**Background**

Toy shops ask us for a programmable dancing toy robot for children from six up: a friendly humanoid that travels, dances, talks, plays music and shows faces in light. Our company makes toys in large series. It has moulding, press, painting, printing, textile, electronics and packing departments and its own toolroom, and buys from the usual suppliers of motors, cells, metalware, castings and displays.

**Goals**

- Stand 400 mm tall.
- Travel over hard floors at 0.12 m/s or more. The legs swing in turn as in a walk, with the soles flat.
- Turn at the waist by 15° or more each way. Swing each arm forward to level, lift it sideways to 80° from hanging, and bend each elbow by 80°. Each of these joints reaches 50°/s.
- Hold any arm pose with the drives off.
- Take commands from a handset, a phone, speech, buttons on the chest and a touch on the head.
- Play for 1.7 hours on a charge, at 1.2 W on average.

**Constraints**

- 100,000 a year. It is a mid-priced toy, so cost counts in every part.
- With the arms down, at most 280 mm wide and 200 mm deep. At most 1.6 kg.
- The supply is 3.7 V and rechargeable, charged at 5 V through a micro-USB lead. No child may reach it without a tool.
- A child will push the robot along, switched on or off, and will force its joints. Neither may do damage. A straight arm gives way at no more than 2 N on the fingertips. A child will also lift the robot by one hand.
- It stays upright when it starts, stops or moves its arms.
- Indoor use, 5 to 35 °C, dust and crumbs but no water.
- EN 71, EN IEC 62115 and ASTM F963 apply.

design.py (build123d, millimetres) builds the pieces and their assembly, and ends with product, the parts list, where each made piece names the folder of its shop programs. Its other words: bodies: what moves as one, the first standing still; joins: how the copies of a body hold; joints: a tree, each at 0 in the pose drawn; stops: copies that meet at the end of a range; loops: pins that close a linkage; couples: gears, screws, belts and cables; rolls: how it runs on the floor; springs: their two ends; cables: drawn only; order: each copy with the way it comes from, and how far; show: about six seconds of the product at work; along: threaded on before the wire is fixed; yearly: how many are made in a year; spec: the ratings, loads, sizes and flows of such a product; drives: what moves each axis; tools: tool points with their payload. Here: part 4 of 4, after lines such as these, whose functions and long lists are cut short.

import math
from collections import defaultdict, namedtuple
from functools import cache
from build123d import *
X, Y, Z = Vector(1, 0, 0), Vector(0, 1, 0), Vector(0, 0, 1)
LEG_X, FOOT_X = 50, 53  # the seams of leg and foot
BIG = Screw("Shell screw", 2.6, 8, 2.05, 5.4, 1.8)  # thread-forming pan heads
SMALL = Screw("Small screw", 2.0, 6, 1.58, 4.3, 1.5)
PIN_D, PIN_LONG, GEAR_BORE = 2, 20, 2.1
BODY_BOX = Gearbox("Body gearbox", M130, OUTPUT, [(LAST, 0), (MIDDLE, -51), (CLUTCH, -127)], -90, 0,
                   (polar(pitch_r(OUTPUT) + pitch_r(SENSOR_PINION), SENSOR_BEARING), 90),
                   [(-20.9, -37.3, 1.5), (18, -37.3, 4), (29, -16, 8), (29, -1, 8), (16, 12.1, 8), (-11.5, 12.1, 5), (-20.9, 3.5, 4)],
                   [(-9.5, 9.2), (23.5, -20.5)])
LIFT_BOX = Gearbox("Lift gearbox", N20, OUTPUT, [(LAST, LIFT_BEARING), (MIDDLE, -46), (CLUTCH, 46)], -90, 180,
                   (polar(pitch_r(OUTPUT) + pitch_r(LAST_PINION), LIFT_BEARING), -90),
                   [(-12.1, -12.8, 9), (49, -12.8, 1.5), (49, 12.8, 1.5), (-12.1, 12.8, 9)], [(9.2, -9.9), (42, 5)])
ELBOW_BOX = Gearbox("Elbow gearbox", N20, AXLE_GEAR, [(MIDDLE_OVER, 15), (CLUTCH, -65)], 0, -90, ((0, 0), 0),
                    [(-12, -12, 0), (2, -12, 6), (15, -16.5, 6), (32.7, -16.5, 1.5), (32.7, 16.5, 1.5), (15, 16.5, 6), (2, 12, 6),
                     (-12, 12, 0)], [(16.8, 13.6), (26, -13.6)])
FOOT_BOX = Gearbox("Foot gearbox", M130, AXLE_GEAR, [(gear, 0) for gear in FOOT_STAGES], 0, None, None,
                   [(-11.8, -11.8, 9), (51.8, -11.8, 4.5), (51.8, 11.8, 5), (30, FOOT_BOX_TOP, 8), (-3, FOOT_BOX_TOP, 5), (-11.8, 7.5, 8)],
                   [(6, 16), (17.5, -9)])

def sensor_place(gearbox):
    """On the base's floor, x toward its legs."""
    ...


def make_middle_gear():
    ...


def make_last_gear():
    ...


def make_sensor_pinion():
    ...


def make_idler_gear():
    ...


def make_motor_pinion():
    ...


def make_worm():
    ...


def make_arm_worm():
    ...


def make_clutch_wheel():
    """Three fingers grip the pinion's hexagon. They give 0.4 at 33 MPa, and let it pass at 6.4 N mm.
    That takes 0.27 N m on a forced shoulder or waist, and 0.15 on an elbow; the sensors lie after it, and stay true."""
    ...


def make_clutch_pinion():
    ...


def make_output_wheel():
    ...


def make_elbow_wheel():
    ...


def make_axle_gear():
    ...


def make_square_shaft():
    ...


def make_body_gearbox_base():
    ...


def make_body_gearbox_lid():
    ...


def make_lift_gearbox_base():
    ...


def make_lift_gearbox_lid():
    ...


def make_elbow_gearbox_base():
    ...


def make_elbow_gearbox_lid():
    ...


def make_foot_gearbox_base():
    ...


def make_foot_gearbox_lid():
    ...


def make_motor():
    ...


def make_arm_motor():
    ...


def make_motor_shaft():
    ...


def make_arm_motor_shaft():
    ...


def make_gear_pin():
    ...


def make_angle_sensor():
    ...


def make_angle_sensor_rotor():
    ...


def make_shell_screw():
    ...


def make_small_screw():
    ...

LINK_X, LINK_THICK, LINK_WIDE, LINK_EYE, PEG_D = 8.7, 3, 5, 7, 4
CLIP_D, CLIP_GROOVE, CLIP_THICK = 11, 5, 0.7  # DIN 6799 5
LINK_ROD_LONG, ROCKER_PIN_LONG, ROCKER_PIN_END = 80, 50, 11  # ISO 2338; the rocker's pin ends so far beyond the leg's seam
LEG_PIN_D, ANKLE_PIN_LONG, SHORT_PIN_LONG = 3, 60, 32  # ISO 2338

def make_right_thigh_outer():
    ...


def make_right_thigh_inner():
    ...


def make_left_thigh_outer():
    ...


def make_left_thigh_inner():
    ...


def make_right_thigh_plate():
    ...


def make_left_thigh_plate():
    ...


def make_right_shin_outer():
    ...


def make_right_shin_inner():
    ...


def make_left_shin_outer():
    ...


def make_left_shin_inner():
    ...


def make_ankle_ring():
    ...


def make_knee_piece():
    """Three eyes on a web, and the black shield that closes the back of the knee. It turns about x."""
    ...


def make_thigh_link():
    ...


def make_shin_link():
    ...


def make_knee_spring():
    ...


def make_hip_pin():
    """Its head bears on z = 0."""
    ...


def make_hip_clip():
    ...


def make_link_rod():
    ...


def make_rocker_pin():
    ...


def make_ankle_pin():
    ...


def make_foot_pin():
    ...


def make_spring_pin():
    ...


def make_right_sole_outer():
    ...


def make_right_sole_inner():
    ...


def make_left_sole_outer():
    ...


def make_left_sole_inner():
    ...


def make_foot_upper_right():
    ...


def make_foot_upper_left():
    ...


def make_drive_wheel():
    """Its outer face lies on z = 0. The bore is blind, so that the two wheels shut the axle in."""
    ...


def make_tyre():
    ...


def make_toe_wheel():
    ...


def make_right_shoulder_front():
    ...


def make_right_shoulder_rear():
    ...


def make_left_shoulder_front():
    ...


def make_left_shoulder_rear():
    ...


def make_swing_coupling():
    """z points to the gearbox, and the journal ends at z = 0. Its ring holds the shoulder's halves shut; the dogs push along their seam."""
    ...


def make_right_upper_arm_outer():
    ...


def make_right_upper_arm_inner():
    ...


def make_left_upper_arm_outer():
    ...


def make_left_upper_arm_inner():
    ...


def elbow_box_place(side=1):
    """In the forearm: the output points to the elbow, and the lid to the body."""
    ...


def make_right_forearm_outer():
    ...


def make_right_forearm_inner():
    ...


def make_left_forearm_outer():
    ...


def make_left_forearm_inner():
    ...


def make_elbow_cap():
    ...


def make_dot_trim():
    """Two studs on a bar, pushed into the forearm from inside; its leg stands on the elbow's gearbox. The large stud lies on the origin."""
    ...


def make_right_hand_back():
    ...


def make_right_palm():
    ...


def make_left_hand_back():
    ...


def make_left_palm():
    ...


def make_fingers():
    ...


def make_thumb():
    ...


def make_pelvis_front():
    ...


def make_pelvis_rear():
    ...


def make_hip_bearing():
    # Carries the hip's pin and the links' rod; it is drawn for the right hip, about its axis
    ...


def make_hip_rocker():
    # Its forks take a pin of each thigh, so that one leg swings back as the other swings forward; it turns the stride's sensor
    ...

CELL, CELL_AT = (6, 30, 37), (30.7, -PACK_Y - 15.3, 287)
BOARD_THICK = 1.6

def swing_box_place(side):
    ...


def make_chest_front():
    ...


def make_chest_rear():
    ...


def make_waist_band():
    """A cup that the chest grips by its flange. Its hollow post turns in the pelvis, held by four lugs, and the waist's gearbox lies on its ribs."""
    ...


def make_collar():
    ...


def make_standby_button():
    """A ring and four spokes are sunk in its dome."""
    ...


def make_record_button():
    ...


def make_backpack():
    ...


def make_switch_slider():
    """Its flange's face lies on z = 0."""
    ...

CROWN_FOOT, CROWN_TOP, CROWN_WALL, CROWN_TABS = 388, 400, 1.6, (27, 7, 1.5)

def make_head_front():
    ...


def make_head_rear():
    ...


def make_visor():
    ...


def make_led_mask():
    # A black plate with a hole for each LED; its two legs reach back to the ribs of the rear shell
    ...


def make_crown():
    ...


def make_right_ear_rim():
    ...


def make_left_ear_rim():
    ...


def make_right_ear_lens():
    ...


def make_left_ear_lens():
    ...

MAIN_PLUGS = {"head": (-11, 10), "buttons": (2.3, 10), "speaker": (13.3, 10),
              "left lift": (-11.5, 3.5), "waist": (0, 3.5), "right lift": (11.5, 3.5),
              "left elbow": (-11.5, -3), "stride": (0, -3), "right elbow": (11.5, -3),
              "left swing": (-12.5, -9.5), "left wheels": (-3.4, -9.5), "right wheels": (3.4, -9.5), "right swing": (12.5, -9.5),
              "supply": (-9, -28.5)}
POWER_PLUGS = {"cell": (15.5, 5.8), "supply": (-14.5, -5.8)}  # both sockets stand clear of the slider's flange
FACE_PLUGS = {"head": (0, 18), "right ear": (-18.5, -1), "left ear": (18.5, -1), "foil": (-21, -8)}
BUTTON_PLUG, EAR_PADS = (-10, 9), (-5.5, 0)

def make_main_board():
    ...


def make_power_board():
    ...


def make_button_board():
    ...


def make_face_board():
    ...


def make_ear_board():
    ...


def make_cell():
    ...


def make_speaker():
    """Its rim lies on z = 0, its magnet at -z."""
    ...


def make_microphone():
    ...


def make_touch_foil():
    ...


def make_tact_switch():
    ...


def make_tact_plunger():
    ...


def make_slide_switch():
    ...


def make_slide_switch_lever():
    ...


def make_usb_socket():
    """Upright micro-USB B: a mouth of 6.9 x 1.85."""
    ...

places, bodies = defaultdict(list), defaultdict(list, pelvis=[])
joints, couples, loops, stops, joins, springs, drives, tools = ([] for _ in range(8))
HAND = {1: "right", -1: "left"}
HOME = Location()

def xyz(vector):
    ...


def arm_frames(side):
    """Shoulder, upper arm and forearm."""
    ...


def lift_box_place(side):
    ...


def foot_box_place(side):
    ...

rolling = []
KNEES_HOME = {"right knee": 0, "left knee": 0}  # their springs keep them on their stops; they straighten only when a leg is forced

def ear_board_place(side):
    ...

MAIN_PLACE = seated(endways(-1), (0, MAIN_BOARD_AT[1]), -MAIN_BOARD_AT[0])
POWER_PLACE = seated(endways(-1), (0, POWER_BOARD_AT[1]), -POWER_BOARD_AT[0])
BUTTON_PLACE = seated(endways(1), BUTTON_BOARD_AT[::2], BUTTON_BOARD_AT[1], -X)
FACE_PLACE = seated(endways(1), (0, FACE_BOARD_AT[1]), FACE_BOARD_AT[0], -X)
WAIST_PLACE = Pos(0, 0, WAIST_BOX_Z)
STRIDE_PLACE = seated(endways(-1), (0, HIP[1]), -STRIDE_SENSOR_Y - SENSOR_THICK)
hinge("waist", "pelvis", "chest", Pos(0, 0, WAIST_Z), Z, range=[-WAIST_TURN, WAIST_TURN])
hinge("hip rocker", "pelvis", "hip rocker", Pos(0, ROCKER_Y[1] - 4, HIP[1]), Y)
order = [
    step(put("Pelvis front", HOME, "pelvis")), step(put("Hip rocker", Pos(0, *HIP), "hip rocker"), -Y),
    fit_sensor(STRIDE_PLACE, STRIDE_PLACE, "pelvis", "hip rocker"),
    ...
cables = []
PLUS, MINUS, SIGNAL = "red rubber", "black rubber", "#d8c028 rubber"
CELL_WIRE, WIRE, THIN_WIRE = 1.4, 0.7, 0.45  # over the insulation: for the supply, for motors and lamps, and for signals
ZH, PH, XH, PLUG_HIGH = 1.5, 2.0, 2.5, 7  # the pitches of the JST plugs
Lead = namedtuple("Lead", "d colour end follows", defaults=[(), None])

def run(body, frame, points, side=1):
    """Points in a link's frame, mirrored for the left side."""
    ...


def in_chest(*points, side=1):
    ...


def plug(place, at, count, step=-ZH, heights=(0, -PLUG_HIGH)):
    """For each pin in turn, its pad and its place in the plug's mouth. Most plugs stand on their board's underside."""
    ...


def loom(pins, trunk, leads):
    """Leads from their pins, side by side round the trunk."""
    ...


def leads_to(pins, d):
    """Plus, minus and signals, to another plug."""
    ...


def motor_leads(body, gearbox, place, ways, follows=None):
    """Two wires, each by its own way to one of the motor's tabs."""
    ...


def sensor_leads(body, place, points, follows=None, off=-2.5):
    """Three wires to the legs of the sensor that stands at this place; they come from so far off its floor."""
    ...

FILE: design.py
def wire_arm(side):
    name, (shoulder, upper, fore) = HAND[side], arm_frames(side)
    arm, forearm, lift_box, elbow_box = f"{name} upper arm", f"{name} forearm", lift_box_place(side), fore * elbow_box_place(side)
    trunk = in_chest((9, -17, 278), (9, 4, 295), (13.5, 16, 301.5), (24, 20.5, 303), (37, 22, 299.5), (43, 19, 282), (43.5, 9, 277.5),
                     (43.5, 2.5, 286.5), side=side)
    trunk += run(f"{name} shoulder", shoulder, [(-33, 0, -6.5), (-24, 0, -6.3)], side)
    trunk += run(arm, upper, [(-16, -1, -0.5), (-14.5, -9, -1.5), (-6, -10.2, -4.5), (-0.6, -10.5, -8.5), (0, -11, -14), (0, -11.6, -30), (0, -11.9, -41),
                              (0, -11.5, -47.5)], side)
    trunk += run(arm, upper, [(8.5, -5, -53.5), (12.5, -5, -64.5), (12.5, -3, -82.5)], side)
    trunk += run(forearm, fore, [(16, -4, -8.5), (17.5, -0.5, -12), (18, 1, -18.5), (16, 0.5, -23.5)], side)
    lift = [[(4, -5.5, -51)], [(5.5, -5, -51)]]
    if side > 0:  # both arms have the same gearboxes, so their terminals are not mirrored
        elbow_sensor = []
        elbow = [[(16.5, -9, -32), (15, -16, -35), (4, -21, -41)], [(16.5, -11, -33), (13, -18.5, -37), (3.5, -22.5, -43), (2.5, -22.5, -49)]]
    else:
        elbow_sensor = [(-16, 0, -28)]
        elbow = [[(-15, 7, -31), (-11.5, 15.5, -36), (-4, 17, -42)], [(-15, 7, -32), (-11.5, 16.5, -37), (-3.5, 18.5, -43), (-2.5, 17.5, -50)]]
    loom([pin for drive in ("lift", "elbow") for pin in plug(MAIN_PLACE, MAIN_PLUGS[f"{name} {drive}"], 5)], trunk, [
        *sensor_leads(arm, lift_box * sensor_place(LIFT_BOX), [], 13, -2),
        *motor_leads(arm, LIFT_BOX, lift_box, [run(arm, upper, points) for points in lift], 18),
        *sensor_leads(forearm, elbow_box * sensor_place(ELBOW_BOX), run(forearm, fore, elbow_sensor)),
        *motor_leads(forearm, ELBOW_BOX, elbow_box, [run(forearm, fore, points) for points in elbow])])


def wire_swing(side):
    place, trunk = swing_box_place(side), in_chest((12, -20, 265), (13, 12, 270), (19, 23, 272), side=side)
    sensor = in_chest((11, 12, 290), (15, 19.5, 298.5), (25, 22, 299.5), (37, 19, 300)) if side > 0 else in_chest((-9, 5, 283))
    motor = [in_chest((26, 23.5, 266), side=side), in_chest((24, 24, 273), side=side)]
    loom(plug(MAIN_PLACE, MAIN_PLUGS[f"{HAND[side]} swing"], 5), trunk,
         sensor_leads("chest", place * sensor_place(BODY_BOX), sensor, 1) + motor_leads("chest", BODY_BOX, place, motor))


def down_the_waist(x, side=1):
    """Round the front of the waist's gearbox, and through the post."""
    return in_chest((x, -10, 261), (x, 13, 257), (x, 18, 245), (x + 2, 13, 231), (x + 3.5, 4.5, 222), side=side)


def wire_foot(side):
    name, foot, place = HAND[side], f"{HAND[side]} foot", Pos(side * FOOT_X, 0, 0)
    trunk = down_the_waist(3.5, side) + run("pelvis", HOME, [(8, 0, 212), (9, 0, 198), (15, 0, 191.5), (24.5, 0, 190.5)], side)
    trunk += run(f"{name} thigh", HOME, [(29, 0.5, 190.8), (37, 6.5, 187.5), (40, 9, 177), (40, 19, 165), (40, 22, 145), (39.8, 24, 124)], side)
    trunk += run(f"{name} shin", HOME, [(40, 26, 103), (40, 17, 86), (40, 28, 68), (40, 27.8, 52)], side)
    trunk += run(foot, place, [(-side * 10, 33, 40), (-22, 36, 32.5), (-32.5, 35.5, 26.5)])  # both motors point the same way
    loom(plug(MAIN_PLACE, MAIN_PLUGS[f"{name} wheels"], 2), trunk,
         motor_leads(foot, FOOT_BOX, foot_box_place(side), [run(foot, place, [(-33.5, 37, 17)]), []]))

def wire_head():
    loom(plug(MAIN_PLACE, MAIN_PLUGS["head"], 8), in_chest((-5, -19, 289.5), (-3, -2.5, 315), (-1, 6, 355), (0, 14, 370)),
         leads_to(plug(FACE_PLACE, FACE_PLUGS["head"], 8), THIN_WIRE))
    loom(plug(MAIN_PLACE, MAIN_PLUGS["speaker"], 2, -PH), in_chest((9, -22, 293), (3, -6, 315), (0, -14, 338)),
         [Lead(WIRE, colour, in_chest((3, -22, 346), (4, -27.5, 349), side=side)) for side, colour in ((1, PLUS), (-1, MINUS))])
    for side, name in HAND.items():
        pads = plug(ear_board_place(side) * Pos(*EAR_PADS) * Rot(0, 0, 90), (0, 0), 2, 3.6, (0, -5))
        loom(plug(FACE_PLACE, FACE_PLUGS[f"{name} ear"], 2), in_chest((19.5, 7, 357), side=side), leads_to(pads, WIRE))
    loom(plug(FACE_PLACE, FACE_PLUGS["foil"], 1), in_chest((15, 12, 362), (8, 8, 390)),
         [Lead(WIRE, SIGNAL, in_chest((4, 4, CROWN_TOP - CROWN_WALL - 0.5)))])


def wire_chest():
    loom(plug(MAIN_PLACE, MAIN_PLUGS["buttons"], 6),
         in_chest((4, -22, 284), (3, -6, 288), (4, 11, 283), (4, 16, 272), (3, 6, 265), (-2, -7, 266), (-4, -13, 276), (-3, -5, 292), (0, 8, 293)),
         leads_to(plug(BUTTON_PLACE, BUTTON_PLUG, 6), THIN_WIRE))
    sensor = sensor_leads("chest", WAIST_PLACE * sensor_place(BODY_BOX),
                          in_chest((-4, 12, 259), (-1, 20, 247), (-3, 16, 234), (-10, 9, 230.5)), 1)
    motor = motor_leads("chest", BODY_BOX, WAIST_PLACE, [in_chest((-23, -21, 251), (-22.2, -27, 248)), in_chest((-25, -16.5, 250))])
    loom(plug(MAIN_PLACE, MAIN_PLUGS["waist"], 5), in_chest((-3, -23, 268), (-12, -16, 256.5), (-20, -15.5, 255.3)), sensor + motor)
    loom(plug(MAIN_PLACE, MAIN_PLUGS["stride"], 3), down_the_waist(1.5)[:-1] + in_chest((7.5, -3, 222)) + run("pelvis", HOME, [(8, -4, 212), (11, 1, 196)]),
         sensor_leads("pelvis", STRIDE_PLACE, run("pelvis", HOME, [(11, 7, 189)]), off=-1.5))
    cell, supply = ([run("chest", POWER_PLACE, [(x - sense * XH * (k - (count - 1) / 2), y + sense * out, BOARD_THICK + h)
                                                for out, h in ((0, 0.5), (11, 3))]) for k in range(count)]
                    for (x, y), sense, count in zip(POWER_PLUGS.values(), (1, -1), (3, 2)))  # these two plugs lie flat
    top = CELL_AT[2] + CELL[2] / 2
    loom(cell, in_chest((16, -58.5, 294), (21, -55, 303), (24, -52, 312)),
         leads_to([in_chest((CELL_AT[0] - 2, y, top), (CELL_AT[0] - 4, y, top + 3)) for y in (-47, -50, -53)], CELL_WIRE))
    loom(supply, in_chest((-11, -59, 241), (6, -56, 237), (17, -54, 238), (22, -54, 244), (16, -55, 249.5), (3, -57, 248)),
         leads_to(plug(MAIN_PLACE, MAIN_PLUGS["supply"], 2, XH, (BOARD_THICK, BOARD_THICK + PLUG_HIGH + 3)), CELL_WIRE))


for side in HAND:
    wire_arm(side)
    wire_swing(side)
    wire_foot(side)
wire_head()
wire_chest()

if __name__ == "__main__":
    assembly = Compound(children=[
        places["Pelvis front"][0] * make_pelvis_front(),  # Pelvis front-1
        places["Hip rocker"][0] * make_hip_rocker(),  # Hip rocker-1
        places["Right shin outer"][0] * make_right_shin_outer(),  # Right shin outer-1
        places["Right thigh outer"][0] * make_right_thigh_outer(),  # Right thigh outer-1
        *[place * make_ankle_ring() for place in places["Ankle ring"]],  # Ankle ring
        *[place * make_ankle_pin() for place in places["Ankle pin"]],  # Ankle pin
        *[place * make_foot_gearbox_base() for place in places["Foot gearbox base"]],  # Foot gearbox base
        *[place * make_gear_pin() for place in places["Gear pin"]],  # Gear pin
        *[place * make_axle_gear() for place in places["Axle gear"]],  # Axle gear
        *[place * make_motor_pinion() for place in places["Motor pinion"]],  # Motor pinion
        *[place * make_motor() for place in places["Motor"]],  # Motor
        *[place * make_motor_shaft() for place in places["Motor shaft"]],  # Motor shaft
        *[place * make_worm() for place in places["Worm"]],  # Worm
        *[place * make_foot_gearbox_lid() for place in places["Foot gearbox lid"]],  # Foot gearbox lid
        *[place * make_small_screw() for place in places["Small screw"]],  # Small screw
        *[place * make_square_shaft() for place in places["Square shaft"]],  # Square shaft
        *[place * make_drive_wheel() for place in places["Drive wheel"]],  # Drive wheel
        *[place * make_tyre() for place in places["Tyre"]],  # Tyre
        *[place * make_toe_wheel() for place in places["Toe wheel"]],  # Toe wheel
        *[place * make_foot_pin() for place in places["Foot pin"]],  # Foot pin
        places["Right sole outer"][0] * make_right_sole_outer(),  # Right sole outer-1
        *[place * make_foot_upper_right() for place in places["Foot upper right"]],  # Foot upper right
        *[place * make_shin_link() for place in places["Shin link"]],  # Shin link
        *[place * make_foot_upper_left() for place in places["Foot upper left"]],  # Foot upper left
        places["Right sole inner"][0] * make_right_sole_inner(),  # Right sole inner-1
        *[place * make_shell_screw() for place in places["Shell screw"]],  # Shell screw
        *[place * make_knee_piece() for place in places["Knee piece"]],  # Knee piece
        *[place * make_thigh_link() for place in places["Thigh link"]],  # Thigh link
        *[place * make_knee_spring() for place in places["Knee spring"]],  # Knee spring
        *[place * make_spring_pin() for place in places["Spring pin"]],  # Spring pin
        *[place * make_rocker_pin() for place in places["Rocker pin"]],  # Rocker pin
        places["Hip pin"][0] * make_hip_pin(),  # Hip pin-1
        places["Link rod"][0] * make_link_rod(),  # Link rod-1
        places["Right thigh inner"][0] * make_right_thigh_inner(),  # Right thigh inner-1
        places["Right thigh plate"][0] * make_right_thigh_plate(),  # Right thigh plate-1
        places["Right shin inner"][0] * make_right_shin_inner(),  # Right shin inner-1
        *[place * make_hip_bearing() for place in places["Hip bearing"]],  # Hip bearing
        places["Hip clip"][0] * make_hip_clip(),  # Hip clip-1
        places["Left shin outer"][0] * make_left_shin_outer(),  # Left shin outer-1
        places["Left thigh outer"][0] * make_left_thigh_outer(),  # Left thigh outer-1
        places["Left sole outer"][0] * make_left_sole_outer(),  # Left sole outer-1
        places["Left sole inner"][0] * make_left_sole_inner(),  # Left sole inner-1
        places["Left thigh inner"][0] * make_left_thigh_inner(),  # Left thigh inner-1
        places["Left thigh plate"][0] * make_left_thigh_plate(),  # Left thigh plate-1
        places["Left shin inner"][0] * make_left_shin_inner(),  # Left shin inner-1
        places["Waist band"][0] * make_waist_band(),  # Waist band-1
        places["Pelvis rear"][0] * make_pelvis_rear(),  # Pelvis rear-1
        *[place * make_body_gearbox_base() for place in places["Body gearbox base"]],  # Body gearbox base
        *[place * make_angle_sensor() for place in places["Angle sensor"]],  # Angle sensor
        *[place * make_angle_sensor_rotor() for place in places["Angle sensor rotor"]],  # Angle sensor rotor
        *[place * make_output_wheel() for place in places["Output wheel"]],  # Output wheel
        *[place * make_sensor_pinion() for place in places["Sensor pinion"]],  # Sensor pinion
        *[place * make_idler_gear() for place in places["Idler gear"]],  # Idler gear
        *[place * make_swing_coupling() for place in places["Swing coupling"]],  # Swing coupling
        *[place * make_last_gear() for place in places["Last gear"]],  # Last gear
        *[place * make_middle_gear() for place in places["Middle gear"]],  # Middle gear
        *[place * make_clutch_wheel() for place in places["Clutch wheel"]],  # Clutch wheel
        *[place * make_clutch_pinion() for place in places["Clutch pinion"]],  # Clutch pinion
        *[place * make_body_gearbox_lid() for place in places["Body gearbox lid"]],  # Body gearbox lid
        places["Chest rear"][0] * make_chest_rear(),  # Chest rear-1
        places["Cell"][0] * make_cell(),  # Cell-1
        places["Power board"][0] * make_power_board(),  # Power board-1
        places["USB socket"][0] * make_usb_socket(),  # USB socket-1
        places["Slide switch"][0] * make_slide_switch(),  # Slide switch-1
        places["Slide switch lever"][0] * make_slide_switch_lever(),  # Slide switch lever-1
        places["Backpack"][0] * make_backpack(),  # Backpack-1
        places["Switch slider"][0] * make_switch_slider(),  # Switch slider-1
        places["Main board"][0] * make_main_board(),  # Main board-1
        *[place * make_lift_gearbox_base() for place in places["Lift gearbox base"]],  # Lift gearbox base
        *[place * make_arm_motor() for place in places["Arm motor"]],  # Arm motor
        *[place * make_arm_motor_shaft() for place in places["Arm motor shaft"]],  # Arm motor shaft
        *[place * make_arm_worm() for place in places["Arm worm"]],  # Arm worm
        *[place * make_lift_gearbox_lid() for place in places["Lift gearbox lid"]],  # Lift gearbox lid
        *[place * make_elbow_gearbox_base() for place in places["Elbow gearbox base"]],  # Elbow gearbox base
        *[place * make_elbow_gearbox_lid() for place in places["Elbow gearbox lid"]],  # Elbow gearbox lid
        *[place * make_elbow_wheel() for place in places["Elbow wheel"]],  # Elbow wheel
        places["Right forearm outer"][0] * make_right_forearm_outer(),  # Right forearm outer-1
        *[place * make_elbow_cap() for place in places["Elbow cap"]],  # Elbow cap
        *[place * make_dot_trim() for place in places["Dot trim"]],  # Dot trim
        places["Right upper arm outer"][0] * make_right_upper_arm_outer(),  # Right upper arm outer-1
        places["Right palm"][0] * make_right_palm(),  # Right palm-1
        *[place * make_thumb() for place in places["Thumb"]],  # Thumb
        *[place * make_fingers() for place in places["Fingers"]],  # Fingers
        places["Right hand back"][0] * make_right_hand_back(),  # Right hand back-1
        places["Right upper arm inner"][0] * make_right_upper_arm_inner(),  # Right upper arm inner-1
        places["Right forearm inner"][0] * make_right_forearm_inner(),  # Right forearm inner-1
        places["Right shoulder front"][0] * make_right_shoulder_front(),  # Right shoulder front-1
        places["Right shoulder rear"][0] * make_right_shoulder_rear(),  # Right shoulder rear-1
        places["Left forearm outer"][0] * make_left_forearm_outer(),  # Left forearm outer-1
        places["Left upper arm outer"][0] * make_left_upper_arm_outer(),  # Left upper arm outer-1
        places["Left palm"][0] * make_left_palm(),  # Left palm-1
        places["Left hand back"][0] * make_left_hand_back(),  # Left hand back-1
        places["Left upper arm inner"][0] * make_left_upper_arm_inner(),  # Left upper arm inner-1
        places["Left forearm inner"][0] * make_left_forearm_inner(),  # Left forearm inner-1
        places["Left shoulder front"][0] * make_left_shoulder_front(),  # Left shoulder front-1
        places["Left shoulder rear"][0] * make_left_shoulder_rear(),  # Left shoulder rear-1
        places["Right ear lens"][0] * make_right_ear_lens(),  # Right ear lens-1
        *[place * make_ear_board() for place in places["Ear board"]],  # Ear board
        places["Right ear rim"][0] * make_right_ear_rim(),  # Right ear rim-1
        places["Left ear lens"][0] * make_left_ear_lens(),  # Left ear lens-1
        places["Left ear rim"][0] * make_left_ear_rim(),  # Left ear rim-1
        places["Crown"][0] * make_crown(),  # Crown-1
        places["Touch foil"][0] * make_touch_foil(),  # Touch foil-1
        places["Head rear"][0] * make_head_rear(),  # Head rear-1
        places["Speaker"][0] * make_speaker(),  # Speaker-1
        places["LED mask"][0] * make_led_mask(),  # LED mask-1
        places["Face board"][0] * make_face_board(),  # Face board-1
        places["Head front"][0] * make_head_front(),  # Head front-1
        places["Visor"][0] * make_visor(),  # Visor-1
        places["Chest front"][0] * make_chest_front(),  # Chest front-1
        places["Collar"][0] * make_collar(),  # Collar-1
        places["Button board"][0] * make_button_board(),  # Button board-1
        places["Microphone"][0] * make_microphone(),  # Microphone-1
        *[place * make_tact_switch() for place in places["Tact switch"]],  # Tact switch
        *[place * make_tact_plunger() for place in places["Tact plunger"]],  # Tact plunger
        places["Standby button"][0] * make_standby_button(),  # Standby button-1
        places["Record button"][0] * make_record_button(),  # Record button-1
    ])

WHITE, BLACK, GREY, BLUE = "#f4f4f2 plastic", "black plastic", "#55585e plastic", "#1c4fd0 plastic"
SILVER, METALLIC_BLUE, NATURAL = "#b9bcc2 paint", "#0f33a6 paint", "#ece8dc plastic"


def made(material, finish, *names):
    return {name: {"folder": name.lower().replace(" ", "_"), "material": material, "finish": finish} for name in names}


def pairs(*names):
    return [f"{hand} {name}" for name in names for hand in ("Right", "Left")]


def unit(bought, finish, material, **grams):
    """The pieces of one bought unit, with their masses."""
    return {name.replace("_", " "): {"bought": bought, "finish": finish, "material": material, "grams": mass}
            for name, mass in grams.items()}


product = {
    "name": "Programmable dancing toy robot",
    "yearly": 100000,
    "pieces": {
        **made("ABS", WHITE, "Head front", "Head rear", "Chest front", "Chest rear", "Backpack", "Pelvis front",
               "Pelvis rear", "Hip bearing",
               *pairs("shoulder front", "shoulder rear", "forearm outer", "forearm inner", "thigh outer", "thigh inner", "shin outer",
                      "shin inner", "sole outer", "sole inner")),
        **made("ABS", SILVER, "Foot upper right", "Foot upper left", *pairs("upper arm outer", "upper arm inner")),
        **made("ABS", METALLIC_BLUE, "Crown", "Collar", "Waist band", "Switch slider",
               *pairs("ear rim", "thigh plate", "hand back", "palm")),
        **made("ABS", BLUE, "Standby button", "Record button", "Elbow cap", "Dot trim", "Ankle ring"),
        **made("ABS", GREY, "Fingers", "Thumb"),
        **made("ABS", BLACK, "LED mask", "Knee piece"),
        **made("PA6", NATURAL, *(f"{gearbox.name} {half}" for gearbox in (BODY_BOX, LIFT_BOX, ELBOW_BOX, FOOT_BOX)
                                 for half in ("base", "lid"))),
        **made("PA6-GF30", NATURAL, "Thigh link", "Shin link"),
        **made("PC", "#0b1022 plastic", "Visor"),
        **made("PC", "#e9eff7 plastic", *pairs("ear lens")),
        **made("acetal (POM)", NATURAL, "Worm", "Arm worm", "Motor pinion", "Middle gear", "Last gear", "Output wheel", "Elbow wheel",
               "Clutch wheel", "Clutch pinion", "Axle gear", "Idler gear", "Sensor pinion", "Swing coupling", "Hip rocker",
               "Drive wheel", "Toe wheel"),
        **made("TPE", "#8a8c90 rubber", "Tyre"),
        **made("mild steel S235", "zinc steel", "Square shaft"),
        **made("cold-heading steel C10C", "zinc steel", "Hip pin"),
        **made("spring steel", "steel", "Knee spring"),
        **made("FR4", "green plastic", "Main board", "Power board", "Button board", "Face board", "Ear board"),
        **{screw.name: {"bought": f"TAPPING {screw.d:g}x{screw.length}"} for screw in (BIG, SMALL)},
        "Gear pin": {"bought": f"ISO2338 {PIN_D}x{PIN_LONG}"},
        "Ankle pin": {"bought": f"ISO2338 {LEG_PIN_D}x{ANKLE_PIN_LONG}"},
        "Foot pin": {"bought": f"ISO2338 {LEG_PIN_D}x{SHORT_PIN_LONG}"},
        "Spring pin": {"bought": f"ISO2338 {LEG_PIN_D}x{SHORT_PIN_LONG}"},
        "Rocker pin": {"bought": f"ISO2338 {PEG_D}x{ROCKER_PIN_LONG}"},
        "Link rod": {"bought": f"ISO2338 {PEG_D}x{LINK_ROD_LONG}"},
        "Hip clip": {"bought": f"DIN6799 {CLIP_GROOVE}"},
        **unit("brushed DC motor, 130 frame, 3.7 V 13000 rpm, stall 0.0037 N m at 1.9 A, knurled shaft, with 100 nF suppression capacitor",
               "zinc steel", "steel", Motor=17, Motor_shaft=0.4),
        **unit("brushed DC motor, N20 frame, 3.7 V 14000 rpm, stall 0.0015 N m at 0.8 A, knurled shaft, with 100 nF suppression capacitor",
               "zinc steel", "steel", Arm_motor=5.5, Arm_motor_shaft=0.1),
        **unit("rotary position potentiometer Murata SV01, 10k, 333 degrees, 11 x 12 x 2.1, D bore 4", BLACK, "PA6", Angle_sensor=0.3,
               Angle_sensor_rotor=0.1),
        **unit("tact switch 6 x 6 x 4.3, 12 V 50 mA", BLACK, "PA6", Tact_switch=0.2, Tact_plunger=0.05),
        **unit("slide switch SPDT with detent, 8.6 x 4.4, 2 mm travel, lever 2 x 2 x 4, 12 V 0.1 A", "zinc steel", "steel", Slide_switch=0.5,
               Slide_switch_lever=0.05),
        **unit("upright micro-USB B socket, 5 V 1.8 A", "zinc steel", "steel", USB_socket=0.4),
        **unit("lithium polymer cell 603035, 3.7 V 0.6 Ah, 10 C, with protection circuit and thermistor", "aluminium",
               "lithium polymer", Cell=13),
        **unit("speaker 36 mm, 8 ohm 0.5 W", BLACK, "steel", Speaker=7),
        **unit("electret microphone 6 x 5", "aluminium", "aluminium", Microphone=0.3),
        **unit("self-adhesive copper foil 22 x 24, touch electrode", "copper", "copper", Touch_foil=0.3),
    },
    "bodies": dict(bodies),
    "joins": joins,
    "joints": joints,
    "stops": stops,
    "loops": loops,
    "couples": couples,
    "springs": springs,
    "rolls": {"along": xyz(Y), "wheels": rolling},
    "drives": drives,
    "tools": tools,
    "cables": cables,
    "order": order,
    "show": [
        {"light": True, "seconds": 0.3},
        {"move": {"roll": 60, "right hip": 10, **KNEES_HOME, "right swing": -15, "left swing": 35, "waist": -12}, "seconds": 1},
        {"move": {"roll": 120, "right hip": -10, **KNEES_HOME, "right swing": 45, "left swing": -25, "waist": 12}, "seconds": 1.2},
        {"move": {"roll": 180, "right hip": 0, **KNEES_HOME, "right swing": 0, "left swing": -10, "waist": 0, "right lift": 70,
                  "left lift": 64, "right elbow": -57, "left elbow": -67}, "seconds": 1.4},
        {"move": {"waist": 20, "right swing": 92, "left swing": 77, "right elbow": 25, "left elbow": 15}, "seconds": 1.4},
        {"move": {"waist": -20, "right lift": 10, "left lift": 55, "right elbow": -40}, "seconds": 1},
        {"move": {"roll": 100, "waist": 0, "right swing": 0, "left swing": 0, "right lift": 0, "left lift": 0, "right elbow": 0,
                  "left elbow": 0}, "seconds": 1.4},
    ],
    "spec": {"grams": 1400, "size": [None, None, CROWN_TOP], "volts": 3.7, "watts": 1.2, "run_hours": 1.7},
}
